**Background**
Builders of handling machines need to carry tooling along a bed about 4 m long. They want a complete, motor-driven belt linear axis, ready to bolt on. Their load plates are often longer than one slide, so this order has a driven slide and a second, undriven one.

**Goals**
- Stroke 3,933 mm with the driven slide alone, and at least 3.3 m with both slides fitted.
- Move 50 kg at 10 m/s² and 1.25 m/s.
- The driven slide bears 5,600 N down or sideways, or 250 N·m of roll about the travel direction.
- The belt drive is rated for 1,000 N of feed and 20 N·m at its pulley, so that a stronger motor can follow later.
- Lost motion on reversal at most 0.4 mm at the slide.
- The slide holds its place with the power off.
- Other strokes can be ordered without new tooling.

**Constraints**
- 500 a year. The parts made for one axis should cost no more than about 700 US dollars.
- The customer's amplifier supplies a 400 W servo motor at 200 V and has a 24 V brake output.
- The bed is flat, 160 mm wide, and supports the axis over its whole length. Fixing is by M5 screws at any spacing.
- Load plates use M6 screws and 9 mm centring sleeves: rows 30 mm either side of the middle at 40 mm pitch, and four more points 60 mm out and 20 mm fore and aft.
- Overall length up to 4.8 m without cables; width along the run up to 180 mm; load face up to 90 mm above the bed.
- The drive may stand out up to 300 mm on one side and hang up to 30 mm below the bed's surface there.
- Mass up to 65 kg.
- Indoor hall, 15 to 30 °C. IP40 for the enclosed drive; guides and belt may be open.

---

**1. What the load asks of the drive.** The payload, both slides and the belt come to about 56 kg. At 10 m/s² that takes 560 N. The guides see 5,600 / 4 = 1,400 N a carriage if each slide rides on four.

**2. Pulley and reduction.** We choose an HTD 5M belt, 40 mm wide, on 25-tooth pulleys: 125 mm a turn and a pitch radius of 19.9 mm.
- Direct drive needs 560 N × 0.0199 m = 11.1 N·m. A 400 W motor gives 1.27 N·m rated and 3.82 N·m at its peak, so it fails.
- With 5:1 and 96% efficiency, each N·m at the motor gives 241 N at the slide: 306 N rated, 922 N peak. The 50 kg move takes 2.3 N·m.
- 3,000 rpm / 5 × 125 mm gives exactly 1.25 m/s.

**3. A planetary stage, not a spur pair.** A spur pair with the same 18-tooth pinion puts 3.82 / 0.0072 = 530 N on one mesh and sets the motor off the pulley's axis. Three planets share the load at 177 N each and keep the drive in line. The stage has module 0.8 with 18, 27 and 72 teeth. It stands across the travel, so it adds little to the axis's length.

**4. Two rails, 105 mm apart.** On one size 15 rail, 250 N·m of roll would act across a ball track spacing of about 15 mm, as a couple of nearly 17 kN. Two rails turn it into 250 / 0.105 = 2,380 N a rail, or 1,190 N a carriage.

**5. A beam that can be any length.** A hollow 6063-T6 extrusion, 160 mm wide, holds the rail seats, the belt's return channel and T-slots for M5 nuts. We estimate 32 kg for it. The same section in steel would weigh about 92 kg, over the limit for the whole axis. A new stroke needs other cut lengths, but no new die. The rail seats are ground after extrusion, 15.04 mm wide for a 15 mm rail.

**6. Seventy rail holes that must find their threads.** The first and last screws stand 69 × 60 = 4,140 mm apart. Steel on aluminium shifts 12e-6 × 4,140 = 0.05 mm a kelvin, and an M4 screw has only 0.5 mm of room in its 4.5 mm hole. Threads tapped straight into the beam would use that up in 10 K, before any drilling error. Instead a T-slot under each rail holds seven steel nut strips of ten holes. Each strip slides to suit its part of the rail, and 44 mm gaps separate them.

**7. Tensioning inside the slide.** A movable idler block would have to guide 3,200 N and would make the two ends different. We set the tension at the driven slide. Each belt end lies on seven teeth of a clamp, and an M6 screw draws each clamp inward by up to 14 mm. The belt stretches about 15 mm at 1,100 N, so 28 mm is enough. At 1,100 N a strand, the slack side stays taut under 1,000 N of feed. The tight side then reaches about 2,100 N, or 2,100 / 20.1 = 104 MPa in the screw. The clamps are investment cast in stainless 304, because their toothed floor, cheeks and bridges come out in one piece; only the guiding faces are ground.

**8. One end block for both ends.** Each pulley carries two guide washers, two spacers and two sealed 6005 bearings, assembled on the bench. This module slides into a 47 mm bore from one side, up to a shoulder, and a shim and a retaining ring hold it. Using one block twice serves the cost aim. Each bearing takes 3,200 / 2 = 1,600 N. With a basic rating of about 10 kN that is (10 / 1.6)³ = 244 million turns, or 30,000 km.

**9. Coupling inside block and flange.** A 40 mm jaw coupling with a preloaded polyurethane spider has no backlash. Its pulley-side hub has a slit spigot, which a cone spreads in the 16 mm bore. 10 N·m on the M6 screw pulls 8.3 kN. With a slope of 0.125 and friction of 0.15, that holds 8,300 / 0.275 × 0.15 × 0.008 = 36 N·m, before the spigot's own stiffness takes its share. The other hub is keyed and clamped.

**10. Gears without finishing after hardening.** Sun, planets and ring are cut to size in 42CrMo4 that is already heat-treated. This avoids tooth grinding at 500 a year. The price is softer flanks, with an estimated 600 MPa of contact stress at peak torque, still to be tested.

**11. Slides from one section.** Both slides are sawn from one 6063-T6 extrusion and milled, 220 and 180 mm long. One channel has an outer shoulder that locates its carriages. The other is wider, so the two rails don't fight each other.

**Making**
- Extruded: beam and slides.
- Milled from 6061-T6: end blocks, adapter flange, motor adapter.
- Turned: pulleys, washers, spacers, sleeves, cone, gearbox housings, carrier, pins and hubs. The coupling hubs are 7075-T6.
- Hobbed: sun and planets. Broached: ring gear.
- Moulded: ABS pulley caps, TPE bore plugs, TPU spider.
- Sawn, drilled and tapped: nut strips. Laser cut: clamp plates.
- Bought: rails, carriages, belt, bearings, seals, buffers, screws, and a 60 mm servo motor with brake and absolute encoder.

**Cables**
The motor stays on the frame and the slides carry nothing electrical, so no cable chain is needed. A power and an encoder cable, each 6.5 mm, leave angled plugs on the motor and are tied together.

**Assembly**
1. Push the nut strips into their slots. Lay in the rails, draw each strip into line through a rail hole, press both rails against the same-side flanks and tighten to 3 N·m from the middle outward.
2. Run on the carriages and pull the belt through the beam.
3. Fit the pulley modules to their blocks, lead the belt round, and screw the blocks on over their locating sleeves.
4. Clamp the belt ends, fit the driven slide against its datum shoulder, tension and lock, then fit the extra slide.
5. Spread the coupling hub, add the spider and adapter flange, and bolt on the finished gearbox and motor.
6. Fit plugs, caps and cables. For service, grease enters at the slides' sides and the pulley caps lever off.

**Check against the brief**
- Stroke: met, 3,933 mm buffer to buffer. The last 20 mm at each end is for creep speed only. With both slides: met, 3,743 mm when they run side by side; any further spacing comes off this.
- 50 kg at 10 m/s²: met, 2.3 of 3.82 N·m before friction. Speed: met at 1.25 m/s, with no margin. The motor's heating in the real duty cycle is to be tested.
- 5,600 N and 250 N·m: 1,400 and 1,190 N a carriage. A side load at the load face also tilts the slide, which adds 5,600 × 0.032 / 0.105 / 2 = 850 N up or down a carriage. Carriage life is to be tested. A side load away from the rails' locating flanks is held by screw friction first, and by the other flank after 0.04 mm. A side load the opposite way leaves the slide's datum shoulder, so friction under the carriage screws holds it, and the channel's inner side after 0.2 mm.
- 1,000 N and 20 N·m: tension screw and bearings hold by calculation; expanding hub, belt teeth, belt cords at 2,300 N, gears and spider are to be tested, and so are the belt clamps, which the belt pulls 12 mm below their screw. The fitted motor reaches only 922 N.
- Lost motion: to be tested. Gears give about 10 arcmin, or 0.06 mm, and belt teeth in their grooves up to 0.22 mm. The belt also stretches about 1.9 mm at the far end during full acceleration, and recovers at rest except for what guide friction holds back. At 560 / 1.9 = 295 N/mm, the 0.12 mm left of the 0.4 mm allows 0.12 × 295 / 2 = 18 N of friction, for eight carriages with wipers. That friction must be measured; if it is higher, the axis needs a stiffer belt.
- Holding without power: by the motor's brake, to be tested.
- Other strokes: met, by cut length.
- Length: met, 4,343 mm over the blocks and 4,365 mm over the encoder plug. Width: met, 162 mm. Load face: met, 76 mm.
- Drive: met, 256 mm out and 24 mm down.
- Bed and load plate fixings: met. Two M5 T-slots run along the beam's underside, and each slide has M6 threads with 9 mm seats 30 mm out at 40 mm pitch, and at 60 by 20 mm. The end blocks close the beam's slots, so the bed's nuts go in before them or must turn in through the opening.
- Mass: about 61 kg by the drawn sizes (beam 32, rails 12, nut strips 2.5, ends 3, slides and belt 7, drive 4.5). That is too close to 65 kg for an estimate, so the first axis must be weighed. The shock absorbers named below, and about 11 kg for each metre of added beam, must fit into the 4 kg left.
- Supply: met, with a 200 V, 400 W motor and a 24 V brake. IP40: to be tested.
- Temperature: rail ends met, with 2 mm free at each for 12e-6 × 4,169 × 15 = 0.75 mm; belt tension over the range to be tested. The beam's growth of 1.5 mm acts on both strands and can shift the tension by 3 / 15 × 1,100 = 220 N, so a belt set warm may slacken in the cold under 1,000 N. The setting must be specified by temperature, from 1,100 N at 15 °C to 1,320 N at 30 °C, where the tight side then reaches about 2,300 N.
- Cost: not costed; the made parts must be priced against the 700 dollars before release. The common end block, shared slide section and pre-treated gears serve it.

Stopping from full speed when the control fails: missed. The buffers stop a run at 0.3 m/s, not the 44 J of full speed and load. The controller must brake earlier, and the machine builder adds limit switches where needed, but a control fault or a power cut can defeat both. Before release, the axis must therefore get shock absorbers at both ends of its travel that take the 44 J and the motor's push. Over 25 mm, for example, 922 N adds 23 J, and the mean force is 67 / 0.025 = 2,700 N. Their size and a mount that carries such a force are still to be worked out: above the end blocks, an overhanging load plate leaves only 76 - 52 = 24 mm, and about 2.5 mm of metal covers the bearings there. The beam must also grow by any stroke the absorbers cost, for which the 4.8 m limit leaves 435 mm. The model has neither the absorbers nor the longer beam yet.

Trade-off we accept: rails and belt stay open to dirt.

design.py (build123d, millimetres) builds the pieces and their assembly, and ends with product, the parts list, where each made piece names the folder of its shop programs. Part 1 of 3:

FILE: design.py
"""Heavy-duty toothed belt axis, width class 160, with planetary gearbox and servo motor.

x runs across the beam toward the motor, y along the beam away from the drive, z up.
Round pieces are built about their own z axis.
"""
from math import acos, asin, cos, degrees, pi, radians, sin, sqrt, tan

from build123d import *


# ---- Fits and edges
EDGE = 0.5  # lead-in chamfer
PILOT_PLAY, MILLED_PLAY = 0.05, 0.08  # come off a turned and a milled spigot
PRESS = 0.025  # goes on a pressed shaft
BEARING_PRESS = 0.01  # m5 journal
CLEAR = {2: 2.4, 4: 4.5, 5: 5.5, 6: 6.6}  # clearance holes, ISO 273
COUNTERBORE = {4: 7.5, 5: 9.5, 6: 11}
PITCH = {2: 0.4, 3: 0.5, 4: 0.7, 5: 0.8, 6: 1.0}
CAP_HEAD = {2: (3.8, 1.5), 4: (7, 3), 5: (8.5, 4), 6: (10, 5)}  # ISO 4762: head, key

# ---- Main sizes; heights count from the beam's underside
BASE = 25  # the underside above the floor
STROKE = 3933  # with one slide
SLIDE_L, SLIDE_W, LOAD_FACE = 220, 156, 76
EXTRA_L = 180
BUFFER_D, BUFFER_L, BUFFER_M, BUFFER_STUD = 10, 10, 4, 6
BLOCK_L, BLOCK_W, BLOCK_H = 85, 162, 52
BEAM_L = STROKE + SLIDE_L + 2 * BUFFER_L
LENGTH = BEAM_L + 2 * BLOCK_L
PULLEY_Y, PULLEY_Z = 32.5, BLOCK_H / 2
CENTRES = LENGTH - 2 * PULLEY_Y
EXTRA_Y = LENGTH - BLOCK_L - BUFFER_L - EXTRA_L / 2
SLIDE_Y = EXTRA_Y - EXTRA_L / 2 - BUFFER_L - SLIDE_L / 2
TRAVEL = STROKE - EXTRA_L - BUFFER_L  # what the extra slide leaves of the stroke
RESERVE = 20  # between a software limit and its buffers

# ---- Beam
BEAM_W, DECK_W, LEDGE_Z, DECK_Z = 160, 153, 30, 38
RIB_IN, RIB_OUT, RIB_Z = 23, 31, 51
SEAT_Z, GUIDE_PLAY = 36, 0.04  # the play of a rail in its seat
RELIEF_R, RELIEF_IN, RELIEF_DOWN = 0.7, 0.3, 0.2  # an undercut at the foot of each flank of a seat
WALL, CHANNEL_Z = 3, 35  # the channel's floor lies under the belt
RAIL_SLOT_OPEN, RAIL_SLOT_LIP, RAIL_SLOT_W, RAIL_SLOT_DEEP = 5, 2.5, 10.5, 7.5  # T-slot under each rail for its nut strips
RETURN_Z, RAIL_BOSS, RAIL_ROOM_W = 11.5, RAIL_SLOT_DEEP + WALL, 16
SLOT_OPEN, SLOT_LIP, SLOT_W, SLOT_DEEP, SIDE_SLOT_Z = 6.2, 2, 11.2, 6.5, 19  # T-slot for M5 nuts
PORT_X, PORT_Z = (31, 72), 6
PORT_D, PORT_BOSS, PORT_THREAD = 4.2, 5.5, 19
SLEEVE_D, SLEEVE_L, SLEEVE_SEAT = 8, 6, 3.2

# ---- Ball rail guide, size 15
RAIL_X, RAIL_W, RAIL_H = 52.5, 15, 15
RAIL_PITCH, RAIL_FIRST, RAIL_HOLES, RAIL_SINK = 60, 22, 70, 5.3
GUIDE_H, CARRIAGE_W, CARRIAGE_L, CARRIAGE_LIFT, CARRIAGE_HOLES = 24, 34, 40, 4.5, 26
WIPER_L = 10.5
CARRIAGE_Z = SEAT_Z + GUIDE_H
RAIL_GAP = 2  # to each end block, for the cut length and for heat
RAIL_L, SEAT_W = BEAM_L - 2 * RAIL_GAP, RAIL_W + GUIDE_PLAY
RAIL_YS = [RAIL_FIRST + k * RAIL_PITCH for k in range(RAIL_HOLES)]
STRIP_W, STRIP_T, STRIP_HOLES, STRIP_END = 9.5, 4, 10, 8  # short M4 nut strips, each free to follow the rail's holes along the slot
STRIP_SPAN = (STRIP_HOLES - 1) * RAIL_PITCH
STRIP_L, STRIP_YS = STRIP_SPAN + 2 * STRIP_END, [y + STRIP_SPAN / 2 for y in RAIL_YS[::STRIP_HOLES]]

# ---- Slides
SKIRT_Z, BELLY_Z, CARRIAGE_ROOM, SLIDE_R = 41, 52.5, 35, 2
CARRIAGE_INSET, CARRIAGE_SINK = 32, 5
DATUM_PLAY = 0.2  # on the far side of a carriage that lies against the datum shoulder
BUFFER_X, BUFFER_Z, BUFFER_THREAD = 74, 46, 7.5
LOAD_HOLES = [(x, y) for x in (-30, 30) for y in (-60, -20, 20, 60)]  # M6
LOAD_HOLES_THROUGH = [(x, y) for x in (-60, 60) for y in (-20, 20)]  # M6
LOAD_THREAD, CENTRING_D, CENTRING_DEEP = 13, 9, 2.1  # seats for 9 mm centring sleeves
GREASE_Z, GREASE_D, GREASE_THREAD = 68, 3, 8
WEB, POCKET_PLAY, POCKET_Z, POCKET_R = 46, 0.1, 64, 5
LOCK_X, LOCK_OUT, LOCK_IN, LOCK_SINK = 17, 10, 4, 6  # a clamp starts LOCK_OUT from its place, and has LOCK_IN left to go

# ---- Belt, HTD 5M, and its clamps
BELT_PITCH, BELT_W, BELT_BACK, BELT_TOOTH = 5, 40, 1.74, 2.06
TOOTH_R, TOOTH_FILLET = 1.49, 0.43  # HTD 5M tooth
GROOVE_R, GROOVE_DEEP, GROOVE_TIP_R = 1.6, 2.1, 0.5  # HTD 5M groove, in the pulleys and the clamps
PULLEY_TEETH, PULLEY_OD, PULLEY_W = 25, 38.66, 41
FEED_FORCE, PRETENSION = 1000, 1100  # N: the belt drive's rating, and the tension of each strand, which stretches the belt by 15
FEED = PULLEY_TEETH * BELT_PITCH
PITCH_R = FEED / (2 * pi)
LAND_Z = PULLEY_Z + PULLEY_OD / 2
BACK_Z = LAND_Z + BELT_BACK
CLAMP_W, CLAMP_ROOM, CLAMP_Z, CLAMP_TEETH, BRIDGE_L, BRIDGE_Z = 43.6, 40.6, 36.5, 7, 9, 52.8
POCKET_W = CLAMP_W + POCKET_PLAY  # the pocket guides the clamp between the beam's ribs
CLAMP_LAND = 1  # before the first groove and after the last
YOKE_L = 19  # the outer bridge, on which the tension screw's head bears
FLOOR_L = 2 * CLAMP_LAND + CLAMP_TEETH * BELT_PITCH
PLATE_L, CLAMP_L = FLOOR_L + 2 * BRIDGE_L, BRIDGE_L + FLOOR_L + YOKE_L
TAKE_UP, TENSION_Z, SET_X, PLATE_T, PLATE_R = 10, 58, 9, 4.76, 2
CLAMP_Y = WEB / 2 + TAKE_UP  # here the clamps' grooves lie on the belt's teeth

# ---- End block and pulley module
SIDE_X, FACE_Y = BLOCK_W / 2, BLOCK_L - PULLEY_Y
PILOT_D, PILOT_DEEP, BORE_EDGE = 48, 3, 0.3
BEARINGS = {6005: (25, 32, 47, 12), 6804: (20, 23.8, 32, 7), 6202: (15, 21.4, 35, 11), 6200: (10, 16.4, 30, 9)}
JOURNAL_D, _, BORE_D, BEARING_W = BEARINGS[6005]
BLOCK_BORE, BLOCK_RELIEF = BORE_D + 0.01, BORE_D + 0.1  # H7 seats that the pulley module slides into, and the free way to them
STOP_D, STOP_L = 42, 4  # the shoulder that the module stops on
BEARING_X, PULLEY_BORE = 37, 16
PULLEY_END = BEARING_X + BEARING_W
WASHER_D, WASHER_T, SPACER_D, SLIP_D = 46, 3, 30, 25.1
FLARE_D, FLARE = 39, 10  # the washer leans away from the belt from this diameter on
SPACER_L = BEARING_X - PULLEY_W / 2 - WASHER_T
SHIM_T, SHIM_BORE = 0.5, 37  # DIN 988, picked by the module's length for 0.1 to 0.2 of end play
RING_47 = (49.5, 1.75, 1.85)  # DIN 472: groove, thickness, groove width
RING_32 = (33.7, 1.2, 1.3)  # DIN 472
RING_25 = (23.9, 1.2, 1.3)  # DIN 471
RING_20 = (19, 1.2, 1.3)  # DIN 471
RING_X = PULLEY_END + SHIM_T
BELT_ROOM_W, BELT_ROOM_Y, BELT_ROOM_Z, BELT_ROOM_R = 50, -7, 3, 7
BLOCK_GRIP = 15  # under the heads of the block screws
SCREW_CAP_L, SCREW_CAP_PRESS = 2.5, 0.2  # a flush cap shuts each of their counterbores
FLANGE_HOLES, FLANGE_THREAD = (55, 20), 12  # M5

# ---- Pulley cap and bore plug
CAP_W, CAP_TIP_Y, CAP_TIP_R, CAP_NOSE = 56, 6, 20, 42
CAP_SINK, CAP_EDGE_H, CAP_CROWN_H, CAP_WALL, CAP_PLAY, DRAFT = 1.5, 3.5, 9.5, 2, 0.2, 1.5
ARM_Y, ARM_W, ARM_T, ARM_L, BARB, BARB_L = 34, 10, 1.5, 13, 0.8, 3
CATCH_D, CATCH_DEEP, CATCH_H, CATCH_RUN = 20, 0.9, 4, 6
TAB_L, TAB_H, TAB_TAPER, NOTCH_W, NOTCH_PLAY = 6, 3, 0.2, 4, 0.5  # two tabs key the cap, so that it snaps in one way only
PLUG_PRESS, PLUG_WALL, PLUG_SKIRT, PLUG_L = 0.4, 2, 46.6, 8
BEAD_Z, BEAD_H = 6, 0.6
LABEL_SIDE, LABEL_X, LABEL_Y, LABEL_T = 25, 58, 50, 0.2

# ---- Stations along the drive
FLANGE_W, FLANGE_CORNER, FLANGE_T = 100, 6, 24
GEARBOX_D, GEARBOX_PCD, GEARBOX_FLANGE_T = 80, 115, 10
OUTPUT_L, RING_L, INPUT_L, ADAPTER_L = 38, 39, 14, 29
ADAPTER_W, ADAPTER_CORNER = 75, 7
OUTPUT_X = SIDE_X + FLANGE_T
RING_GEAR_X = OUTPUT_X + OUTPUT_L
INPUT_X = RING_GEAR_X + RING_L
ADAPTER_X = INPUT_X + INPUT_L
MOTOR_X = ADAPTER_X + ADAPTER_L
SPIGOT_L, RECESS_L = 3, 3.5
FLANGE_BORE, FLANGE_SPIGOT_L, FLANGE_GRIP, OUTPUT_SPIGOT = 42, 2.5, 10, 60

# ---- Jaw coupling, size 19
HUB_D, HUB_NECK, HUB_NECK_L, HUB_BODY_L, HUB_SPIGOT_L = 40, 24, 4, 8, 25
JAW_R, JAW_L, SPIDER_L, SPIDER_ARM, SPIDER_CORE, SPIDER_HOLE = 11, 14, 12, 8, 21, 10
HUB_GAP, SPIDER_PRELOAD, JAW_EDGE = 16, 0.06, 1  # between the hubs' faces; the lead-in of jaws and arms
PIP_R, PIP_D, PIP_TOP_D, PIP_H = 15, 4, 3, 1.5  # pips keep the spider off the hubs, and leave 1 of end play
CONE_D, CONE_TIP, CONE_L, CONE_ROOM, CONE_SINK = 13, 9.5, 14, 21, 1
SLIT_W, SLIT_L, HUB_SINK = 1, 20, 6.5
CLAMP_HUB_L, CLAMP_SLIT, CLAMP_SCREW_R, CLAMP_SEAT = 24, 1.5, 14.5, 5
SHAFT_D, KEY_W, KEY_L, KEY_SINK, KEY_TOP, KEY_START = 20, 6, 20, 3.5, 12.8, 2  # DIN 6885
SPIDER_X = PULLEY_END + HUB_NECK_L + HUB_BODY_L
SHAFT_X = SPIDER_X + HUB_GAP

# ---- Planetary stage; z counts from the gearbox's flange face
MODULE, SUN_TEETH, PLANET_TEETH, FACE_W = 0.8, 18, 27, 14
BACKLASH = 0.02  # off each gear; with the needles' play, under 10 arcmin at the output
RING_TEETH = SUN_TEETH + 2 * PLANET_TEETH
RATIO = 1 + RING_TEETH / SUN_TEETH
ORBIT_R = MODULE * (SUN_TEETH + PLANET_TEETH) / 2
PLANET_ANGLES = (0, 120, 240)
SEAL_W, SEAL_Z, FRONT_BEARING_Z, REAR_BEARING_Z = 7, -2.5, 7, 28
TRACK_D, TRACK_L, OUTPUT_SEAL_D = 24, 8, 52  # the bearings pass clear of the seal's track and seat
OUTPUT_SPACER_L = REAR_BEARING_Z - FRONT_BEARING_Z - BEARING_W
SHOULDER_D, SHOULDER_L, DISC_D, DISC_L, THRUST_D, THRUST_T = 28, 3, 54, 10, 18, 1
DISC_Z = REAR_BEARING_Z + BEARING_W + SHOULDER_L
PLANET_Z = DISC_Z + DISC_L + THRUST_T
NEEDLE_BORE, NEEDLE_CUP_D, NEEDLE_L, NEEDLE_PLAY = 10, 14, 12, 0.01  # HK 1012
PIN_D, PIN_EDGE, PIN_HEAD_D, PIN_HEAD_L, PLANET_FLOAT = 7, 0.3, 15, 2, 0.2
PIN_JOURNAL_L = FACE_W + 2 * THRUST_T + PLANET_FLOAT
PLANET_BORE = NEEDLE_CUP_D - 0.02  # N6
RING_SEAT, RING_TEETH_Z, RING_TEETH_L = 61, 15, 17
TIE_PCD, TIE_SINK, TIE_THREAD = 70, 7, 11  # four M4 through the ring
SUN_L, SUN_NECK_D, SUN_NECK_L, SUN_SHANK_D, SUN_SHANK_L = 15, 12, 5, 8, 13
SUN_X = OUTPUT_X + PLANET_Z
INPUT_HUB_X = SUN_X + SUN_L + SUN_NECK_L
HUB_JOURNAL_D, _, INPUT_BORE, INPUT_BEARING_W = BEARINGS[6804]
INPUT_LIP, INPUT_BOSS, INPUT_SEAL_Z, INPUT_SEAL_D = 29, 40, 10, 35
HUB_JOURNAL_L = INPUT_X + INPUT_BEARING_W - INPUT_HUB_X
HUB_STEM_D, HUB_STEM_L, COLLAR_D, COLLAR_L, HUB_BORE_L = 22, 17, 36, 15, 27
COLLAR_SCREW_R, COLLAR_SAW_D, COLLAR_SAW_R = 12.5, 40, 25
COLLAR_Z = HUB_JOURNAL_L + HUB_STEM_L
COLLAR_SCREW_X = INPUT_HUB_X + COLLAR_Z + COLLAR_L / 2
ADAPTER_PCD, ADAPTER_GRIP, ADAPTER_THREAD, ACCESS_D = 52, 12, 10, 8

# ---- Servo motor, 60 mm frame; z counts from its mounting face
MOTOR_W, MOTOR_L, MOTOR_FLANGE_T, MOTOR_CORNER = 60, 112, 10, 11
MOTOR_PCD, MOTOR_SPIGOT, MOTOR_SHAFT_D, MOTOR_SHAFT_L, MOTOR_THREAD = 70, 50, 14, 30, 12
HOUSING_Z, SHIELD_Z, COVER_Z = 13, 73, 87
STATOR_D, STATOR_BORE, STATOR_Z, STATOR_L, STATOR_TEETH, END_TURN = 54, 30, 19, 30, 12, 4
ROTOR_D, MAGNET_T, POLES = 24, 2.5, 10
BRAKE_Z, BRAKE_DISC_T, REAR_MOTOR_BEARING_Z = 56, 3, 75
CODE_DISC_Z, BOARD_Z, BOARD_D = 92, 96, 46
POWER_Z, ENCODER_Z, PLUG_W, PLUG_LONG, SOCKET_H, POWER_H, ENCODER_H = 68, 99, 18, 20, 4, 11, 20
OUTLET_DROP = 5  # a plug's cable leaves this far under its top
MOTOR_TORQUE, MOTOR_PEAK, MOTOR_RPM, EFFICIENCY = 1.27, 3.82, 3000, 0.96  # 400 W

# ---- Cables as they lie: x, y, z of the bundle's middle, and its twist
CABLE_D = 6.5
BUNDLE = [(243, -23, 45, -55), (225, -34, 37, -35), (211, -50, 27, 0), (202, -71, 17, 20), (199, -104, 9, 0), (188, -151, 6.5, -45), (189, -205, 6.5, -45),
          (154, -259, 6, -30), (127, -288, 5, 0), (100, -301, 6, 0), (37, -309, 6, 0), (-34, -280, 4, 0), (-62, -252, 4, 0)]
TIED_AT, TAILED_AT = (0, 1, 5, 6), (9, 10)
TIE_W, TIE_T, TIE_BITE, TIE_LOCK, TIE_TAIL = 2.5, 1, 0.2, 4, 5

BOTTOM, TOP = (Align.CENTER, Align.CENTER, Align.MIN), (Align.CENTER, Align.CENTER, Align.MAX)


# ---------------------------------------------------------------- sketches and patterns
def polar(r, angle):
    return r * cos(radians(angle)), r * sin(radians(angle))


def bolt_circle(d, first=45):
    return [polar(d / 2, first + 90 * k) for k in range(4)]


def corners(w, h):
    return [(a * w / 2, b * h / 2) for a, b in ((1, 1), (-1, 1), (-1, -1), (1, -1))]


def contour(z, *steps, edge=EDGE, bore=False):
    """Radius and z of a turned contour from its (diameter, length) steps, with the outer edges chamfered."""
    way, points = -1 if bore else 1, []
    for k, (d, length) in enumerate(steps):
        start, end = (j < 0 or j == len(steps) or way * (d - steps[j][0]) > 2.5 * edge for j in (k - 1, k + 1))
        points += [(d / 2 - way * edge, z), (d / 2, z + edge)] if start else [(d / 2, z)]
        z += length
        points += [(d / 2, z - edge), (d / 2 - way * edge, z)] if end else [(d / 2, z)]
    return points


def half_section(outside, inside=None):
    """The face that is revolved about z."""
    inside = inside or [(0, outside[0][1]), (0, outside[-1][1])]
    with BuildSketch(Plane.XZ) as section:
        Polygon(*outside, *inside[::-1], align=None)
    return section.sketch


def groove(d0, d1, z, width):
    return half_section([(d1 / 2, z), (d1 / 2, z + width)], [(d0 / 2, z), (d0 / 2, z + width)])


def both_halves(half):
    return half + [(-p[0], *p[1:]) for p in half[::-1]]


def rounded(points, plane=Plane.XY):
    """A face through points (x, y) or (x, y, corner radius)."""
    with BuildSketch(plane) as face:
        Polygon(*[p[:2] for p in points], align=None)
        for radius in sorted({p[2] for p in points if len(p) > 2}):
            spots = [Vector(p[:2]) for p in points if p[2:] == (radius,)]
            fillet([v for v in face.vertices() if any((Vector(v) - s).length < 1e-4 for s in spots)], radius)
    return face.sketch


def square(w, corner):
    """A square with its corners cut off."""
    a, b = w / 2, w / 2 - corner
    return [(a, -b), (a, b), (b, a), (-b, a), (-a, b), (-a, -b), (-b, -a), (b, -a)]


def flank(module, teeth, root, tip, backlash, count=3):
    """Radius and half angle of a 20 degree involute tooth, at count places from root to tip."""
    alpha, r = radians(20), module * teeth / 2
    base = r * cos(alpha)
    half = (module * pi / 2 - backlash) / (2 * r) + tan(alpha) - alpha
    low = max(root, base)
    points = [(q, degrees(half - tan(acos(base / q)) + acos(base / q))) for q in (low + (tip - low) * k / (count - 1) for k in range(count))]
    return [(root, points[0][1])] * (root < base) + points


def gear(teeth, side):
    """A toothed outline with a tooth on +x."""
    step = 360 / teeth
    up, down = [polar(r, -h) for r, h in side], [polar(r, h) for r, h in side]
    with BuildLine() as tooth:
        for points in (up, down):
            ThreePointArc(*points[-3:])
            if len(points) > 3:
                Line(*points[:2])
        ThreePointArc(up[-1], (side[-1][0], 0), down[-1])
        ThreePointArc(down[0], polar(side[0][0], step / 2), polar(side[0][0], step - side[0][1]))
    return Face(Wire([edge.rotate(Axis.Z, k * step) for k in range(teeth) for edge in tooth.edges()]))


def drill_depth(m, thread):
    return thread + 3 * PITCH[m]


def tapped(m, thread):
    """A blind tapped hole that runs down from z = 0, with its core drilling and drill point."""
    core, deep = (m - PITCH[m]) / 2, drill_depth(m, thread)
    with BuildPart() as hole:
        revolve(half_section([(0, -deep - core * tan(radians(20))), (core, -deep), (core, -thread), (m / 2, -thread), (m / 2, 0)], [(0, 0)]), Axis.Z)
    return hole.part


def facing(point, way):
    """A place on a face whose outward normal is way."""
    return Plane(point, z_dir=way).location


# ---------------------------------------------------------------- beam and guides
def t_slot(middle, opening=SLOT_OPEN, lip=SLOT_LIP, width=SLOT_W, deep=SLOT_DEEP, stock=0):
    """Along and into the face."""
    a, b = opening / 2, width / 2
    half = [(a, -stock, 0.5), (a, lip, 0.5), (b, lip, 0.5), (b, deep, 0.5)]
    return [(middle - u, v, r) for u, v, r in both_halves(half)]


def beam_outline(stock):
    seat, inner, outer = SEAT_Z + stock, RAIL_X - SEAT_W / 2 + stock, RAIL_X + SEAT_W / 2 - stock
    rail_slot = [(u, SEAT_Z - v, r) for u, v, r in t_slot(RAIL_X, RAIL_SLOT_OPEN, RAIL_SLOT_LIP, RAIL_SLOT_W, RAIL_SLOT_DEEP, stock)]
    return both_halves([
        *t_slot(RAIL_X), (BEAM_W / 2, 0, 1),
        *[(BEAM_W / 2 - v, u, r) for u, v, r in t_slot(SIDE_SLOT_Z)],
        (BEAM_W / 2, LEDGE_Z, 0.5), (DECK_W / 2, LEDGE_Z, 0.5), (DECK_W / 2, DECK_Z, 1),
        (outer, DECK_Z, 0.5), (outer, seat), *rail_slot[::-1], (inner, seat), (inner, DECK_Z, 0.5),
        (RIB_OUT, DECK_Z, 1), (RIB_OUT, RIB_Z, 1), (RIB_IN, RIB_Z, 1), (RIB_IN, CHANNEL_Z, 0.5)])


def beam_cavities():
    roof, port_top = DECK_Z - WALL, PORT_Z + PORT_BOSS
    inner, outer = RAIL_X - RAIL_ROOM_W / 2, RAIL_X + RAIL_ROOM_W / 2
    side = BEAM_W / 2 - SLOT_DEEP - WALL
    right = [
        [(WALL / 2, RETURN_Z + WALL), (RIB_IN, RETURN_Z + WALL), (RIB_IN, CHANNEL_Z - WALL), (WALL / 2, CHANNEL_Z - WALL)],
        [(RIB_IN + WALL, port_top), (PORT_X[0] + PORT_BOSS, port_top), (PORT_X[0] + PORT_BOSS, WALL), (inner - WALL, WALL), (inner - WALL, roof), (RIB_IN + WALL, roof)],
        [(inner, SLOT_DEEP + WALL), (outer, SLOT_DEEP + WALL), (outer, SEAT_Z - RAIL_BOSS), (inner, SEAT_Z - RAIL_BOSS)],
        [(outer + WALL, port_top), (side, port_top), (side, roof), (outer + WALL, roof)]]
    belt_return = both_halves([(RIB_IN, WALL), (RIB_IN, RETURN_Z)])
    return [[(x, z, 1.5) for x, z in room] for room in (belt_return, *right, *[[(-x, z) for x, z in room[::-1]] for room in right])]


PORTS = [(way * x, PORT_Z) for way in (1, -1) for x in PORT_X]
SLEEVE_PORTS = [(way * PORT_X[1], PORT_Z) for way in (1, -1)]


def beam_section(stock=0):
    """Stock lies on the floor and both flanks of each rail seat."""
    with BuildSketch() as section:
        add(rounded(beam_outline(stock)))
        for cavity in beam_cavities():
            add(rounded(cavity), mode=Mode.SUBTRACT)
        with Locations(*PORTS):
            Circle(PORT_D / 2, mode=Mode.SUBTRACT)
        with Locations(*[(x + way * (SEAT_W / 2 - RELIEF_IN), SEAT_Z - RELIEF_DOWN) for x in (-RAIL_X, RAIL_X) for way in (1, -1)]):
            Circle(RELIEF_R, mode=Mode.SUBTRACT)
    return section.sketch


def make_beam():
    with BuildPart() as beam:
        extrude(Plane.XZ * beam_section(), BEAM_L, dir=(0, 1, 0))
        for y, way in ((0, -1), (BEAM_L, 1)):
            with Locations(*[facing((x, y, z), (0, way, 0)) for x, z in PORTS]):
                Hole(5 / 2, PORT_THREAD)
            with Locations(*[facing((x, y, z), (0, way, 0)) for x, z in SLEEVE_PORTS]):
                Hole(SLEEVE_D / 2, SLEEVE_SEAT)
    return beam.part


STRIP_SPOTS = [(0, k * RAIL_PITCH - STRIP_SPAN / 2, 0) for k in range(STRIP_HOLES)]


def make_nut_strip():
    """Its top, at z = 0, bears under the slot's lips; the countersinks lead the rail screws in."""
    with BuildPart() as strip:
        Box(STRIP_W, STRIP_L, STRIP_T, align=TOP)
        with Locations(*STRIP_SPOTS):
            CounterSinkHole(4 / 2, CLEAR[4] / 2, STRIP_T, counter_sink_angle=90)
    return strip.part


def rail_section(play=0.0):
    w = RAIL_W / 2 + play
    return both_halves([(w - 0.5, 0), (w, 0.5), (w, 5), (w - 2, 7), (w - 2, 9.5), (w, 11.5), (w, RAIL_H - 1.5 + play), (w - 1.2, RAIL_H + 6 * play)])


def make_rail():
    with BuildPart() as rail:
        extrude(rounded(rail_section(), Plane.XZ.offset(-RAIL_GAP)), RAIL_L, dir=(0, 1, 0))
        with Locations(*[(0, y, RAIL_H) for y in RAIL_YS]):
            CounterBoreHole(CLEAR[4] / 2, COUNTERBORE[4] / 2, RAIL_SINK, RAIL_H)
    return rail.part


def make_carriage():
    with BuildPart() as carriage:
        with Locations((0, 0, GUIDE_H)):
            Box(CARRIAGE_W, CARRIAGE_L, GUIDE_H - CARRIAGE_LIFT, align=TOP)
        chamfer(carriage.edges().filter_by(Axis.Y), EDGE)
        extrude(rounded(rail_section(0.04), Plane.XZ), CARRIAGE_L, both=True, mode=Mode.SUBTRACT)
        with Locations(*[(x, y, GUIDE_H) for x, y in corners(CARRIAGE_HOLES, CARRIAGE_HOLES)]):
            Hole(4 / 2, 7)
    return carriage.part


def make_wiper():
    """The carriage's end piece, which turns the balls, takes the grease and wipes the rail."""
    with BuildPart() as wiper:
        with Locations((0, WIPER_L / 2, GUIDE_H)):
            Box(CARRIAGE_W - 1, WIPER_L, GUIDE_H - CARRIAGE_LIFT, align=TOP)
        chamfer(wiper.edges().filter_by(Axis.Y), 1.5)
        extrude(rounded(rail_section(0.1), Plane.XZ), WIPER_L, both=True, mode=Mode.SUBTRACT)
        with Locations((0, WIPER_L / 2, GUIDE_H)):
            Hole(GREASE_D / 2, GUIDE_H)
    return wiper.part


# ---------------------------------------------------------------- slides
LOCK_HOLES = corners(2 * LOCK_X, 2 * CLAMP_Y + BRIDGE_L + LOCK_OUT - LOCK_IN)  # the middles of their slots
DATUM_ROOM, DATUM_X = CARRIAGE_W + DATUM_PLAY, RAIL_X - DATUM_PLAY / 2


def slide_outline(stock=0):
    """The channel on -x has the stock, and its outer shoulder is the datum of its carriages; in the other they find their own place."""
    def half(middle, room):
        belly, skirt = middle - room / 2, middle + room / 2
        return [(belly, BELLY_Z, 1), (belly, CARRIAGE_Z), (skirt, CARRIAGE_Z), (skirt, SKIRT_Z, 1), (SLIDE_W / 2, SKIRT_Z, 1), (SLIDE_W / 2, LOAD_FACE, SLIDE_R)]
    return half(RAIL_X, CARRIAGE_ROOM) + [(-x, *rest) for x, *rest in half(DATUM_X, DATUM_ROOM - 2 * stock)[::-1]]


def carriage_spots(length):
    return corners(2 * RAIL_X, length - 2 * CARRIAGE_INSET)


def carriage_holes(length):
    return [(x + u, y + v) for x, y in carriage_spots(length) for u, v in corners(CARRIAGE_HOLES, CARRIAGE_HOLES)]


def grease_spots(length):
    return corners(2 * RAIL_X, length - 2 * CARRIAGE_INSET - CARRIAGE_L - WIPER_L)


def nipple_places(length):
    return [facing((x / RAIL_X * SLIDE_W / 2, y, GREASE_Z), (x, 0, 0)) for x, y in grease_spots(length)]


def buffer_places(length, ways):
    return [facing((x, way * length / 2, BUFFER_Z), (0, way, 0)) for way in ways for x in (-BUFFER_X, BUFFER_X)]


def slide_body(length, buffer_ends):
    with BuildPart() as slide:
        extrude(rounded(slide_outline(), Plane.XZ), length / 2, both=True)
        with Locations(*[(x, y, LOAD_FACE) for x, y in carriage_holes(length)]):
            CounterBoreHole(CLEAR[4] / 2, COUNTERBORE[4] / 2, CARRIAGE_SINK, LOAD_FACE - CARRIAGE_Z)
        with Locations(*[(x, y, LOAD_FACE) for x, y in LOAD_HOLES]):
            add(tapped(6, LOAD_THREAD), mode=Mode.SUBTRACT)
            Hole(CENTRING_D / 2, CENTRING_DEEP)
        with Locations(*[(x, y, LOAD_FACE) for x, y in LOAD_HOLES_THROUGH]):
            CounterBoreHole(6 / 2, CENTRING_D / 2, CENTRING_DEEP, LOAD_FACE - CARRIAGE_Z)
        with Locations(*nipple_places(length)):
            add(tapped(6, GREASE_THREAD), mode=Mode.SUBTRACT)
            Hole(GREASE_D / 2, SLIDE_W / 2 - RAIL_X + GREASE_D)
        with Locations(*[(x, y, CARRIAGE_Z) for x, y in grease_spots(length)]):
            Cylinder(GREASE_D / 2, GREASE_Z - CARRIAGE_Z + GREASE_D, align=BOTTOM, mode=Mode.SUBTRACT)
        with Locations(*buffer_places(length, buffer_ends)):
            add(tapped(BUFFER_M, BUFFER_THREAD), mode=Mode.SUBTRACT)
    return slide.part


def make_driven_slide():
    with BuildPart() as slide:
        add(slide_body(SLIDE_L, (-1, 1)))
        with BuildSketch(Plane.XY.offset(POCKET_Z)):  # a pocket from each end for the belt clamps
            with Locations((0, (WEB + SLIDE_L) / 2), (0, -(WEB + SLIDE_L) / 2)):
                RectangleRounded(POCKET_W, SLIDE_L, POCKET_R)
        extrude(amount=BELLY_Z - POCKET_Z, mode=Mode.SUBTRACT)
        with Locations(facing((0, WEB / 2, TENSION_Z), (0, 1, 0))):
            Cylinder(6 / 2, WEB, align=TOP, mode=Mode.SUBTRACT)
        for width, deep in ((COUNTERBORE[5], LOCK_SINK), (CLEAR[5], LOAD_FACE - POCKET_Z)):
            with BuildSketch(Plane.XY.offset(LOAD_FACE)):
                with Locations(*LOCK_HOLES):
                    SlotCenterToCenter(LOCK_OUT + LOCK_IN, width, rotation=90)
            extrude(amount=-deep, mode=Mode.SUBTRACT)
    return slide.part


def make_extra_slide():
    with BuildPart() as slide:
        add(slide_body(EXTRA_L, (1,)))
    return slide.part


def make_buffer():
    with BuildPart() as buffer:
        Cylinder(BUFFER_D / 2, BUFFER_L, align=BOTTOM)
        fillet(buffer.edges().sort_by(Axis.Z)[-1], EDGE)
        Cylinder(BUFFER_M / 2, BUFFER_STUD, align=TOP)
    return buffer.part


def make_nipple():
    """Funnel type, DIN 3405."""
    with BuildPart() as nipple:
        with BuildSketch():
            RegularPolygon(7 / 2, 6, major_radius=False)
        extrude(amount=3)
        Cylinder(6 / 2, 6, align=TOP)
        with Locations((0, 0, 3)):
            CounterSinkHole(1, 2.5)
    return nipple.part


# ---------------------------------------------------------------- belt and clamps
def on_belt(s, r):
    """y and z at the length s along the pitch line, from the top of the drive pulley on round it; r counts from the pulleys' axes."""
    s %= BELT_L
    far = s >= CENTRES + FEED / 2
    s -= far * (CENTRES + FEED / 2)
    y, z = polar(r, 90 + 360 * s / FEED) if s < FEED / 2 else (s - FEED / 2, -r)
    return (CENTRES - y, -z) if far else (y, z)


BELT_L, BELT_START = 2 * CENTRES + FEED, PULLEY_Y - SLIDE_Y
IDLER_TURN = 360 * (-(CENTRES + FEED / 2) % BELT_PITCH) / FEED


def belt_tooth():
    """Along and up from the land: seven points, through which run a root fillet, the round crown and the other fillet."""
    lean = degrees(asin((BELT_TOOTH - TOOTH_R - TOOTH_FILLET) / (TOOTH_R + TOOTH_FILLET)))
    foot = (TOOTH_R + TOOTH_FILLET) * cos(radians(lean))
    side = [(u - foot, v + TOOTH_FILLET) for u, v in (polar(TOOTH_FILLET, a) for a in (-90, (lean - 90) / 2, lean))]
    return [*side, (0, BELT_TOOTH), *[(-u, v) for u, v in side[::-1]]]


def make_belt():  # open-ended; the ends, which lie between the clamps, are drawn joined
    land, back, tooth = PULLEY_OD / 2 + 0.02, PULLEY_OD / 2 + BELT_BACK, belt_tooth()
    plain = [tooth[0], (-TOOTH_R / 2, BELT_TOOTH), (TOOTH_R / 2, BELT_TOOTH), tooth[-1]]  # on the free runs, hidden in the beam, the flanks are drawn straight
    places = [k * BELT_PITCH for k in range(round(BELT_START / BELT_PITCH) + 1, round((BELT_START + BELT_L) / BELT_PITCH))]
    teeth, edges = [], []
    for s in places:
        under_slide, at_pulley = min(s - places[0], places[-1] - s) < SLIDE_L / 2, (s + FACE_Y) % (BELT_L / 2) < FEED / 2 + 2 * FACE_Y
        teeth.append([on_belt(s + u, land - v) for u, v in (tooth if under_slide or at_pulley else plain)])
    for points, following in zip(teeth, teeth[1:] + teeth[:1]):
        if len(points) == len(tooth):
            edges += [Edge.make_three_point_arc(*points[k:k + 3]) for k in (0, 2, 4)]
        else:
            edges += [Edge.make_line(*points[k:k + 2]) for k in range(3)]
        edges.append(Edge.make_line(points[-1], following[0]))
    loop = Face((Pos(CENTRES / 2, 0) * SlotCenterToCenter(CENTRES, 2 * back)).wire(), [Wire(edges)])
    with BuildPart() as belt:
        extrude(loop, BELT_W, dir=(0, 0, 1), clean=False)
    return belt.part


SET_HOLES = [(x, PLATE_L / 2 + y) for x, y in corners(2 * SET_X, PLATE_L - BRIDGE_L)]
CLAMP_LOCKS = [(x, BRIDGE_L / 2) for x in (-LOCK_X, LOCK_X)]


def clamp_casting(stock=0):
    """A toothed floor between two cheeks, which a bridge joins at each end; y counts from the inner end, and stock lies on top and on both sides."""
    with BuildPart() as casting:
        with Locations((0, CLAMP_L / 2, CLAMP_Z)):
            Box(CLAMP_W + 2 * stock, CLAMP_L, POCKET_Z + stock - CLAMP_Z, align=BOTTOM)
        fillet(casting.edges().filter_by(Axis.Z), 1 + stock)
        with Locations((0, PLATE_L / 2, LAND_Z)):
            Box(CLAMP_ROOM, FLOOR_L, POCKET_Z, align=BOTTOM, mode=Mode.SUBTRACT)
        for y, length in ((BRIDGE_L / 2, BRIDGE_L), (CLAMP_L - YOKE_L / 2, YOKE_L)):
            with Locations((0, y, BRIDGE_Z)):
                Box(CLAMP_ROOM, length, POCKET_Z, align=TOP, mode=Mode.SUBTRACT)
        with BuildSketch(Plane.YZ) as grooves:
            with Locations((PLATE_L / 2, LAND_Z)):
                Rectangle(FLOOR_L, BELT_BACK, align=(Align.CENTER, Align.MIN))
            with Locations((PLATE_L / 2, LAND_Z - GROOVE_DEEP + GROOVE_R)):
                with GridLocations(BELT_PITCH, 0, CLAMP_TEETH, 1):
                    Circle(GROOVE_R)
            fillet([v for v in grooves.vertices() if abs(v.Y - LAND_Z) < 1e-4 and abs(v.X - PLATE_L / 2) < CLAMP_TEETH * BELT_PITCH / 2], GROOVE_TIP_R)
        extrude(amount=CLAMP_ROOM / 2, both=True, mode=Mode.SUBTRACT)
    return casting.part


def make_belt_clamp():
    with BuildPart() as clamp:
        add(clamp_casting())
        with Locations(*[(x, y, POCKET_Z) for x, y in SET_HOLES + CLAMP_LOCKS]):
            Hole(5 / 2, POCKET_Z - BRIDGE_Z)
        with Locations(facing((0, CLAMP_L, TENSION_Z), (0, 1, 0))):
            Hole(CLEAR[6] / 2)
    return clamp.part


def make_clamp_plate():
    with BuildPart() as plate:
        with BuildSketch():
            RectangleRounded(BELT_W, PLATE_L, PLATE_R)
        extrude(amount=PLATE_T)
    return plate.part


# ---------------------------------------------------------------- end block and pulley module
RECESS_Z = BLOCK_H / 2 - CAP_SINK
CATCH_Z = RECESS_Z - ARM_L + BARB_L - CAP_PLAY + 0.05  # the ledge that the cap's barbs hook under
CATCH_X = BELT_ROOM_W / 2 + CATCH_DEEP - CATCH_D / 2
BEAD_X = SIDE_X - BEAD_Z - RING_47[2] / 2
BORE_GROOVES = ((RING_47[0], RING_X), (PILOT_D, BEAD_X), (PILOT_D, -BEAD_X - RING_47[2]))  # for the retaining ring and the plugs' beads
NOTCH_X, NOTCH_Y = CAP_W / 2 + CAP_PLAY - NOTCH_W / 2, FACE_Y - TAB_L - NOTCH_PLAY


def cap_arcs(grow):
    """The right half of the cap's rounded end, y from the pulley's axis: where its side arc starts, ends and is centred, and the tip arc's centre."""
    half, tip = CAP_W / 2, CAP_TIP_Y - PULLEY_Y
    run, step = CAP_NOSE - CAP_TIP_R, half - CAP_TIP_R
    side_r = (run ** 2 + half ** 2 - CAP_TIP_R ** 2) / (2 * step)
    side, nose = Vector(half - side_r, tip + CAP_NOSE), Vector(0, tip + CAP_TIP_R)
    return Vector(half + grow, side.Y), nose + (nose - side).normalized() * (CAP_TIP_R + grow), side, nose


def cap_outline(grow, end, z):
    start, joint, side, nose = cap_arcs(grow)
    with BuildSketch(Plane.XY.offset(z)) as outline:
        with BuildLine():
            for way in (1, -1):
                Line((way * start.X, end), (way * start.X, start.Y))
                RadiusArc((way * start.X, start.Y), (way * joint.X, joint.Y), way * (start - side).length)
            ThreePointArc(joint, (0, nose.Y - CAP_TIP_R - grow), (-joint.X, joint.Y))
            Line((-start.X, end), (start.X, end))
        make_face()
    return outline.sketch


def make_end_block():
    """Built about the pulley's axis, with +y toward the beam. Both ends take the same block; the pulley module goes in from +x."""
    with BuildPart() as block:
        with Locations((0, BLOCK_L / 2 - PULLEY_Y, 0)):
            Box(BLOCK_W, BLOCK_L, BLOCK_H)
        pilot, free = (PILOT_D, PILOT_DEEP), SIDE_X - PILOT_DEEP
        short_end = contour(-SIDE_X, pilot, (BLOCK_RELIEF, free - PULLEY_END - STOP_L), edge=BORE_EDGE, bore=True)[:-2] + [(BLOCK_RELIEF / 2, -PULLEY_END - STOP_L)]
        long_end = contour(-PULLEY_END, (BLOCK_BORE, PULLEY_END + RING_X), (BLOCK_RELIEF, free - RING_X), pilot, edge=BORE_EDGE, bore=True)[2:]
        shoulder = [(STOP_D / 2, -PULLEY_END - STOP_L), (STOP_D / 2, -PULLEY_END), (BLOCK_BORE / 2, -PULLEY_END)]
        revolve(Rot(0, 90, 0) * half_section(short_end + shoulder + long_end), Axis.X, mode=Mode.SUBTRACT)
        for d, x in BORE_GROOVES:
            revolve(Rot(0, 90, 0) * groove(0, d, x, RING_47[2]), Axis.X, mode=Mode.SUBTRACT)
        with BuildSketch(Plane.XY.offset(BELT_ROOM_Z - PULLEY_Z)):
            with Locations((0, BELT_ROOM_Y + BLOCK_L / 2)):
                RectangleRounded(BELT_ROOM_W, BLOCK_L, BELT_ROOM_R)
        extrude(amount=BLOCK_H, mode=Mode.SUBTRACT)
        extrude(cap_outline(CAP_PLAY, FACE_Y, RECESS_Z), CAP_SINK, dir=(0, 0, 1), mode=Mode.SUBTRACT)
        with BuildSketch(Plane.XY.offset(RECESS_Z)):
            with Locations((NOTCH_X, FACE_Y), (-NOTCH_X, FACE_Y)):
                SlotCenterToCenter(2 * (FACE_Y - NOTCH_Y), NOTCH_W, rotation=90)
        extrude(amount=-TAB_H - NOTCH_PLAY, mode=Mode.SUBTRACT)
        with BuildSketch(Plane.XY.offset(CATCH_Z)):
            with Locations((CATCH_X, ARM_Y), (-CATCH_X, ARM_Y)):
                SlotCenterToCenter(CATCH_RUN, CATCH_D, rotation=90)
        extrude(amount=-CATCH_H, mode=Mode.SUBTRACT)
        with Locations(*[facing((x, -PULLEY_Y, z - PULLEY_Z), (0, -1, 0)) for x, z in PORTS]):
            CounterBoreHole(CLEAR[5] / 2, COUNTERBORE[5] / 2, BLOCK_L - BLOCK_GRIP, BLOCK_L)
        with Locations(*[facing((x, FACE_Y, z - PULLEY_Z), (0, 1, 0)) for x, z in SLEEVE_PORTS]):
            Hole(SLEEVE_D / 2, SLEEVE_SEAT)
        with Locations(*[facing((SIDE_X, y, z), (1, 0, 0)) for y, z in corners(*FLANGE_HOLES)]):
            add(tapped(5, FLANGE_THREAD), mode=Mode.SUBTRACT)
    return block.part


def make_screw_cap():
    with BuildPart() as cap:
        Cylinder((COUNTERBORE[5] + SCREW_CAP_PRESS) / 2, SCREW_CAP_L, align=TOP)
        chamfer(cap.edges().sort_by(Axis.Z)[0], EDGE)
    return cap.part


SLEEVE_OUT = contour(0, (SLEEVE_D - PILOT_PLAY, SLEEVE_L), edge=0.3)


def make_sleeve():
    with BuildPart() as sleeve:
        revolve(half_section(SLEEVE_OUT), Axis.Z)
        Hole(CLEAR[5] / 2)
    return sleeve.part


JOURNAL_L = PULLEY_END - PULLEY_W / 2
PULLEY_OUT = contour(-PULLEY_END, (JOURNAL_D + BEARING_PRESS, JOURNAL_L), (PULLEY_OD, PULLEY_W), (JOURNAL_D + BEARING_PRESS, JOURNAL_L))
PULLEY_IN = contour(-PULLEY_END, (PULLEY_BORE, 2 * PULLEY_END), bore=True)


GROOVE_CENTRE = PULLEY_OD / 2 - GROOVE_DEEP + GROOVE_R


def make_pulley():
    """A tooth lies on +x, and a groove on -x."""
    with BuildPart() as pulley:
        revolve(half_section(PULLEY_OUT, PULLEY_IN), Axis.Z)
        with BuildSketch() as teeth:
            Circle(PULLEY_OD / 2)
            with PolarLocations(GROOVE_CENTRE, PULLEY_TEETH, 180):
                Circle(GROOVE_R, mode=Mode.SUBTRACT)
            fillet([v for v in teeth.vertices() if abs(v.Y) > 0.1], GROOVE_TIP_R)
        extrude(amount=PULLEY_END, both=True, mode=Mode.INTERSECT)
    return pulley.part


def flat_ring(bore, d, thickness):
    with BuildPart() as ring:
        with BuildSketch():
            Circle(d / 2)
            Circle(bore / 2, mode=Mode.SUBTRACT)
        extrude(amount=thickness)
    return ring.part


WASHER_OUT = [(FLARE_D / 2, 0), (WASHER_D / 2, (WASHER_D - FLARE_D) / 2 * tan(radians(FLARE))), (WASHER_D / 2, WASHER_T)]
WASHER_IN = contour(0, (SLIP_D, WASHER_T), edge=0.3, bore=True)


def make_guide_washer():
    with BuildPart() as washer:
        revolve(half_section(WASHER_OUT, WASHER_IN), Axis.Z)
    return washer.part


def spacer_contours(length):
    return contour(0, (SPACER_D, length), edge=0.3), contour(0, (SLIP_D, length), edge=0.3, bore=True)


def make_spacer():
    with BuildPart() as spacer:
        revolve(half_section(*spacer_contours(SPACER_L)), Axis.Z)
    return spacer.part


def cap_dome(wall):
    """The cap's outside, or with a wall the room in it, from its rim up."""
    rise = CAP_CROWN_H - CAP_EDGE_H
    across, along = ((CAP_W / 2) ** 2 + rise ** 2) / (2 * rise), (CAP_NOSE ** 2 + rise ** 2) / (2 * rise)
    start, crown, lean = cap_arcs(0)[0].Y, CAP_CROWN_H - wall, 12 * tan(radians(DRAFT))
    with BuildSketch(Plane.YZ) as arch:
        with BuildLine():
            nose = CenterArc((start, CAP_CROWN_H - along), along - wall, 90, 20)
            Polyline(nose @ 1, ((nose @ 1).X, CAP_CROWN_H - across), (BLOCK_L, CAP_CROWN_H - across), (BLOCK_L, crown), (start, crown))
        make_face()
    with BuildPart() as dome:
        end = FACE_Y - CAP_PLAY - wall
        loft([cap_outline(-wall, end, 0), cap_outline(-wall - lean, end - lean, 12)], ruled=True)
        revolve(arch.sketch.rotate(Axis((0, 0, CAP_CROWN_H - across), (0, 1, 0)), -45),
                Axis((0, 0, CAP_CROWN_H - across), (0, 1, 0)), 90, mode=Mode.INTERSECT)
    return dome.part


ARM_X = BELT_ROOM_W / 2 - CAP_PLAY

def cap_arms():
    """Two snap arms, each rooted in the rim; the barbs' backs slope 45 degrees, so that the cap levers off."""
    root, crest = CAP_W / 2 - CAP_WALL / 2, BARB_L - ARM_L - BARB
    with BuildPart() as arms:
        with BuildSketch(Plane.XZ.offset(-ARM_Y)):
            Polygon((ARM_X - ARM_T + 0.3, -ARM_L), (ARM_X - 0.2, -ARM_L), (ARM_X + BARB, crest - 0.4), (ARM_X + BARB, crest), (ARM_X, crest + BARB),
                    (ARM_X, 0), (root, 0), (root, CAP_EDGE_H - 1), (ARM_X - ARM_T - 0.2, CAP_EDGE_H + 1), align=None)
            mirror(about=Plane.YZ)
        extrude(amount=ARM_W / 2, both=True)
    return arms.part


def cap_tabs():
    inner, outer = CAP_W / 2 - CAP_WALL, CAP_W / 2
    with BuildPart() as tabs:
        with BuildSketch(Plane.XZ.offset(CAP_PLAY - FACE_Y)):
            Polygon((inner, 0), (inner + TAB_TAPER, -TAB_H), (outer - TAB_TAPER, -TAB_H), (outer, 0), align=None)
            mirror(about=Plane.YZ)
        extrude(amount=TAB_L)
    return tabs.part


def make_pulley_cap():
    with BuildPart() as cap:
        add(cap_dome(0))
        add(cap_dome(CAP_WALL), mode=Mode.SUBTRACT)
        add(cap_arms())
        add(cap_tabs())
    return cap.part


PLUG_R = (PILOT_D + PLUG_PRESS) / 2
BEAD = [(PLUG_SKIRT / 2 + BEAD_H * (k == 0), k * 1.5 * BEAD_H - BEAD_Z) for k in (-1, 0, 1)]
PLUG_OUT = [(PLUG_SKIRT / 2 - 0.2, -PLUG_L), *BEAD, (PLUG_SKIRT / 2 + 0.05, -PILOT_DEEP), (PLUG_R - 0.4, -PILOT_DEEP), (PLUG_R, 0.8 - PILOT_DEEP), (PLUG_R, 0)]
PLUG_IN = [(PLUG_SKIRT / 2 - 1.4, -PLUG_L), (PLUG_SKIRT / 2 - 1.55, -PLUG_WALL - 0.5), (PLUG_SKIRT / 2 - 2.05, -PLUG_WALL), (0, -PLUG_WALL), (0, 0)]


def make_bore_plug():
    with BuildPart() as plug:
        revolve(half_section(PLUG_OUT, PLUG_IN), Axis.Z)
    return plug.part


def make_label():
    with BuildPart() as label:
        with BuildSketch() as film:
            RegularPolygon(LABEL_SIDE / sqrt(3), 3, rotation=180)
            fillet(film.vertices(), 0.8)
        extrude(amount=LABEL_T)
    return label.part


# ---------------------------------------------------------------- coupling
def jaw_points():
    """One jaw on +x, between two of the spider's arms, drawn on past the hub's rim."""
    def side(x):
        return x * tan(radians(30)) - SPIDER_ARM / 2 / cos(radians(30))
    return [(JAW_R, -side(JAW_R)), (HUB_D / 2 + 1, -side(HUB_D / 2 + 1)), (HUB_D / 2 + 1, side(HUB_D / 2 + 1)), (JAW_R, side(JAW_R))]


def between_jaws():
    """The room round three jaws that rise from z = 0, and round the lead-ins at their ends."""
    with BuildPart() as jaw:
        extrude(rounded(jaw_points()), JAW_L)
        chamfer(jaw.edges().group_by(Axis.Z)[-1].sort_by(Axis.X)[:3], JAW_EDGE)
    with BuildPart() as room:
        Cylinder(HUB_D, JAW_L, align=BOTTOM)
        with PolarLocations(0, 3):
            add(jaw.part, mode=Mode.SUBTRACT)
    return room.part


JAWS_Z = HUB_NECK_L + HUB_BODY_L
EXPANDER_OUT = contour(-HUB_SPIGOT_L, (PULLEY_BORE - 0.02, HUB_SPIGOT_L), (HUB_NECK, HUB_NECK_L), (HUB_D, HUB_BODY_L + JAW_L))
EXPANDER_IN = [(CONE_D / 2, -HUB_SPIGOT_L), (CONE_TIP / 2, CONE_L - HUB_SPIGOT_L), (CONE_TIP / 2, CONE_ROOM - HUB_SPIGOT_L), (CLEAR[6] / 2, CONE_ROOM - HUB_SPIGOT_L),
               (CLEAR[6] / 2, JAWS_Z - HUB_SINK), (COUNTERBORE[6] / 2, JAWS_Z - HUB_SINK), (COUNTERBORE[6] / 2, JAWS_Z + JAW_L)]


def make_expanding_hub():
    """z = 0 lies on the pulley's end."""
    with BuildPart() as hub:
        revolve(half_section(EXPANDER_OUT, EXPANDER_IN), Axis.Z)
        with Locations((0, 0, JAWS_Z)):
            add(between_jaws(), mode=Mode.SUBTRACT)
        with Locations((0, 0, -HUB_SPIGOT_L)):
            Box(HUB_D, SLIT_W, SLIT_L, align=BOTTOM, mode=Mode.SUBTRACT)
            Box(SLIT_W, HUB_D, SLIT_L, align=BOTTOM, mode=Mode.SUBTRACT)
    return hub.part


CONE_SLOPE = (CONE_D - CONE_TIP) / 2 / CONE_L
CONE_OUT = [(CONE_D / 2 - CONE_SLOPE * z, z - CONE_SINK) for z in (CONE_SINK, CONE_L - CONE_SINK)]


def make_cone():
    with BuildPart() as cone:
        revolve(half_section(CONE_OUT), Axis.Z)
        Hole(6 / 2)
    return cone.part


def make_spider():
    with BuildPart() as arms:
        Box(HUB_D, SPIDER_ARM + SPIDER_PRELOAD, SPIDER_L, align=BOTTOM)
        chamfer(arms.edges().filter_by(Axis.X), JAW_EDGE)
    with BuildPart() as spider:
        with PolarLocations(0, 3, 30):
            add(arms.part)
        Cylinder(SPIDER_CORE / 2, SPIDER_L, align=BOTTOM)
        Cylinder(HUB_D / 2 - 0.5, SPIDER_L, align=BOTTOM, mode=Mode.INTERSECT)
        Hole(SPIDER_HOLE / 2)
        for z, way in ((0, -1), (SPIDER_L, 1)):
            with Locations(*[facing((*polar(PIP_R, 30 * way + 120 * k), z), (0, 0, way)) for k in range(3)]):
                Cone(PIP_D / 2, PIP_TOP_D / 2, PIP_H, align=BOTTOM)
    return spider.part


def clamp_screw_hole(r, z):
    """M4 across a slit on +x, with its head toward +y."""
    with BuildPart() as hole:
        with Locations(facing((r, 0, z), (0, 1, 0))):
            Cylinder(4 / 2, HUB_D)
            Cylinder(CLEAR[4] / 2, HUB_D / 2, align=BOTTOM)
        with Locations(facing((r, CLAMP_SEAT, z), (0, 1, 0))):
            Cylinder(COUNTERBORE[4] / 2, HUB_D / 2, align=BOTTOM)
    return hole.part


KEY_ANGLE = 120
CLAMP_HUB_OUT, CLAMP_HUB_IN = contour(-JAW_L, (HUB_D, JAW_L + CLAMP_HUB_L)), contour(-JAW_L, (SHAFT_D, JAW_L + CLAMP_HUB_L), bore=True)


def make_clamp_hub():
    """z = 0 lies at the foot of the jaws; the other end stops on the shaft's shoulder."""
    with BuildPart() as hub:
        revolve(half_section(CLAMP_HUB_OUT, CLAMP_HUB_IN), Axis.Z)
        add(between_jaws(), rotation=(0, 180, 0), mode=Mode.SUBTRACT)
        with BuildSketch():
            with Locations((HUB_D / 2, 0)):
                Rectangle(HUB_D, CLAMP_SLIT)
            with PolarLocations(KEY_TOP / 2, 1, KEY_ANGLE):
                Rectangle(KEY_TOP, KEY_W)
        extrude(amount=CLAMP_HUB_L, mode=Mode.SUBTRACT)
        add(clamp_screw_hole(CLAMP_SCREW_R, CLAMP_HUB_L / 2), mode=Mode.SUBTRACT)
    return hub.part


def make_key():
    with BuildPart() as key:
        with BuildSketch(Plane.YZ.offset(SHAFT_D / 2 - KEY_SINK)):
            SlotOverall(KEY_L, KEY_W, rotation=90)
        extrude(amount=KEY_W)
    return key.part


# ---------------------------------------------------------------- adapter flange and gearbox
FLANGE_SCREWS = corners(*FLANGE_HOLES[::-1])


def make_adapter_flange():
    with BuildPart() as flange:
        extrude(rounded(square(FLANGE_W, FLANGE_CORNER)), FLANGE_T)
        spigot = (PILOT_D - MILLED_PLAY) / 2
        revolve(half_section([(spigot - EDGE, -FLANGE_SPIGOT_L), (spigot, EDGE - FLANGE_SPIGOT_L), (spigot, 0)]), Axis.Z)
        bore = contour(-FLANGE_SPIGOT_L, (FLANGE_BORE, FLANGE_SPIGOT_L + FLANGE_T - RECESS_L), (OUTPUT_SPIGOT, RECESS_L), bore=True)
        revolve(half_section(bore), Axis.Z, mode=Mode.SUBTRACT)
        with Locations(*[(x, y, FLANGE_T) for x, y in FLANGE_SCREWS]):
            CounterBoreHole(CLEAR[5] / 2, COUNTERBORE[5] / 2, FLANGE_T - FLANGE_GRIP)
        with Locations(*bolt_circle(GEARBOX_PCD)):
            Hole(6 / 2)
    return flange.part


OUTPUT_IN = contour(-SPIGOT_L, (OUTPUT_SEAL_D, SPIGOT_L + SEAL_Z + SEAL_W), (BORE_D, OUTPUT_L + SPIGOT_L - SEAL_Z - SEAL_W), bore=True)
OUTPUT_FRONT = contour(-SPIGOT_L, (OUTPUT_SPIGOT - PILOT_PLAY, SPIGOT_L + 1))[:2] + [((OUTPUT_SPIGOT - PILOT_PLAY) / 2, 0)]
OUTPUT_REAR = [(GEARBOX_D / 2, GEARBOX_FLANGE_T)] + contour(GEARBOX_FLANGE_T, (GEARBOX_D, OUTPUT_L - GEARBOX_FLANGE_T), (RING_SEAT - PILOT_PLAY, SPIGOT_L))[2:]
OUTPUT_GROOVES = (FRONT_BEARING_Z + BEARING_W, REAR_BEARING_Z - RING_47[2])


def make_output_housing():
    with BuildPart() as housing:
        extrude(rounded(square(FLANGE_W, FLANGE_CORNER)), GEARBOX_FLANGE_T)
        revolve(half_section(OUTPUT_FRONT + OUTPUT_REAR), Axis.Z)
        revolve(half_section(OUTPUT_IN), Axis.Z, mode=Mode.SUBTRACT)
        for z in OUTPUT_GROOVES:
            revolve(groove(0, RING_47[0], z, RING_47[2]), Axis.Z, mode=Mode.SUBTRACT)
        with Locations(*bolt_circle(GEARBOX_PCD)):
            Hole(CLEAR[6] / 2)
        with Locations(*[(x, y, OUTPUT_L) for x, y in bolt_circle(TIE_PCD)]):
            add(tapped(4, TIE_THREAD), mode=Mode.SUBTRACT)
    return housing.part


RING_TIP_D = MODULE * (RING_TEETH - 2)
RING_GAP = MODULE, RING_TEETH, RING_TIP_D / 2 - 0.1, MODULE * (RING_TEETH / 2 + 1.25), -BACKLASH
RING_OUT = contour(0, (GEARBOX_D, RING_L))
RING_IN = contour(0, (RING_SEAT, RING_TEETH_Z), (RING_TIP_D, RING_TEETH_L), (RING_SEAT, RING_L - RING_TEETH_Z - RING_TEETH_L), bore=True)


def make_ring_gear():
    with BuildPart() as ring:
        revolve(half_section(RING_OUT, RING_IN), Axis.Z)
        extrude(gear(RING_TEETH, flank(*RING_GAP)), RING_L, dir=(0, 0, 1), mode=Mode.SUBTRACT)
        with Locations(*bolt_circle(TIE_PCD)):
            Hole(CLEAR[4] / 2)
    return ring.part


SHAFT_Z = SHAFT_X - OUTPUT_X
JOURNAL_Z = SHAFT_Z + CLAMP_HUB_L + TRACK_L
CARRIER_OUT = [*contour(SHAFT_Z, (SHAFT_D - 0.02, CLAMP_HUB_L), (TRACK_D, TRACK_L), edge=0.4)[:-2], (TRACK_D / 2, JOURNAL_Z - EDGE),
               *contour(JOURNAL_Z, (JOURNAL_D + BEARING_PRESS, DISC_Z - SHOULDER_L - JOURNAL_Z), (SHOULDER_D, SHOULDER_L), (DISC_D, DISC_L), edge=0.4)[1:]]
KEY_Z = SHAFT_Z + KEY_START + KEY_L / 2
ORBIT = [polar(ORBIT_R, a) for a in PLANET_ANGLES]
CARRIER_GROOVE = FRONT_BEARING_Z - RING_25[2]


def make_carrier():
    with BuildPart() as carrier:
        revolve(half_section(CARRIER_OUT), Axis.Z)
        revolve(groove(RING_25[0], SHOULDER_D, CARRIER_GROOVE, RING_25[2]), Axis.Z, mode=Mode.SUBTRACT)
        with Locations(*[(x, y, DISC_Z + DISC_L) for x, y in ORBIT]):
            CounterSinkHole(PIN_D / 2, PIN_D / 2 + PIN_EDGE, DISC_L, 90)
        with Locations(Location((0, 0, KEY_Z), (0, 0, KEY_ANGLE))):
            add(make_key(), mode=Mode.SUBTRACT)
    return carrier.part


def make_output_spacer():
    """Between the inner rings; the outer rings keep 0.2 of end play, with the retaining rings in their grooves."""
    with BuildPart() as spacer:
        revolve(half_section(*spacer_contours(OUTPUT_SPACER_L)), Axis.Z)
    return spacer.part
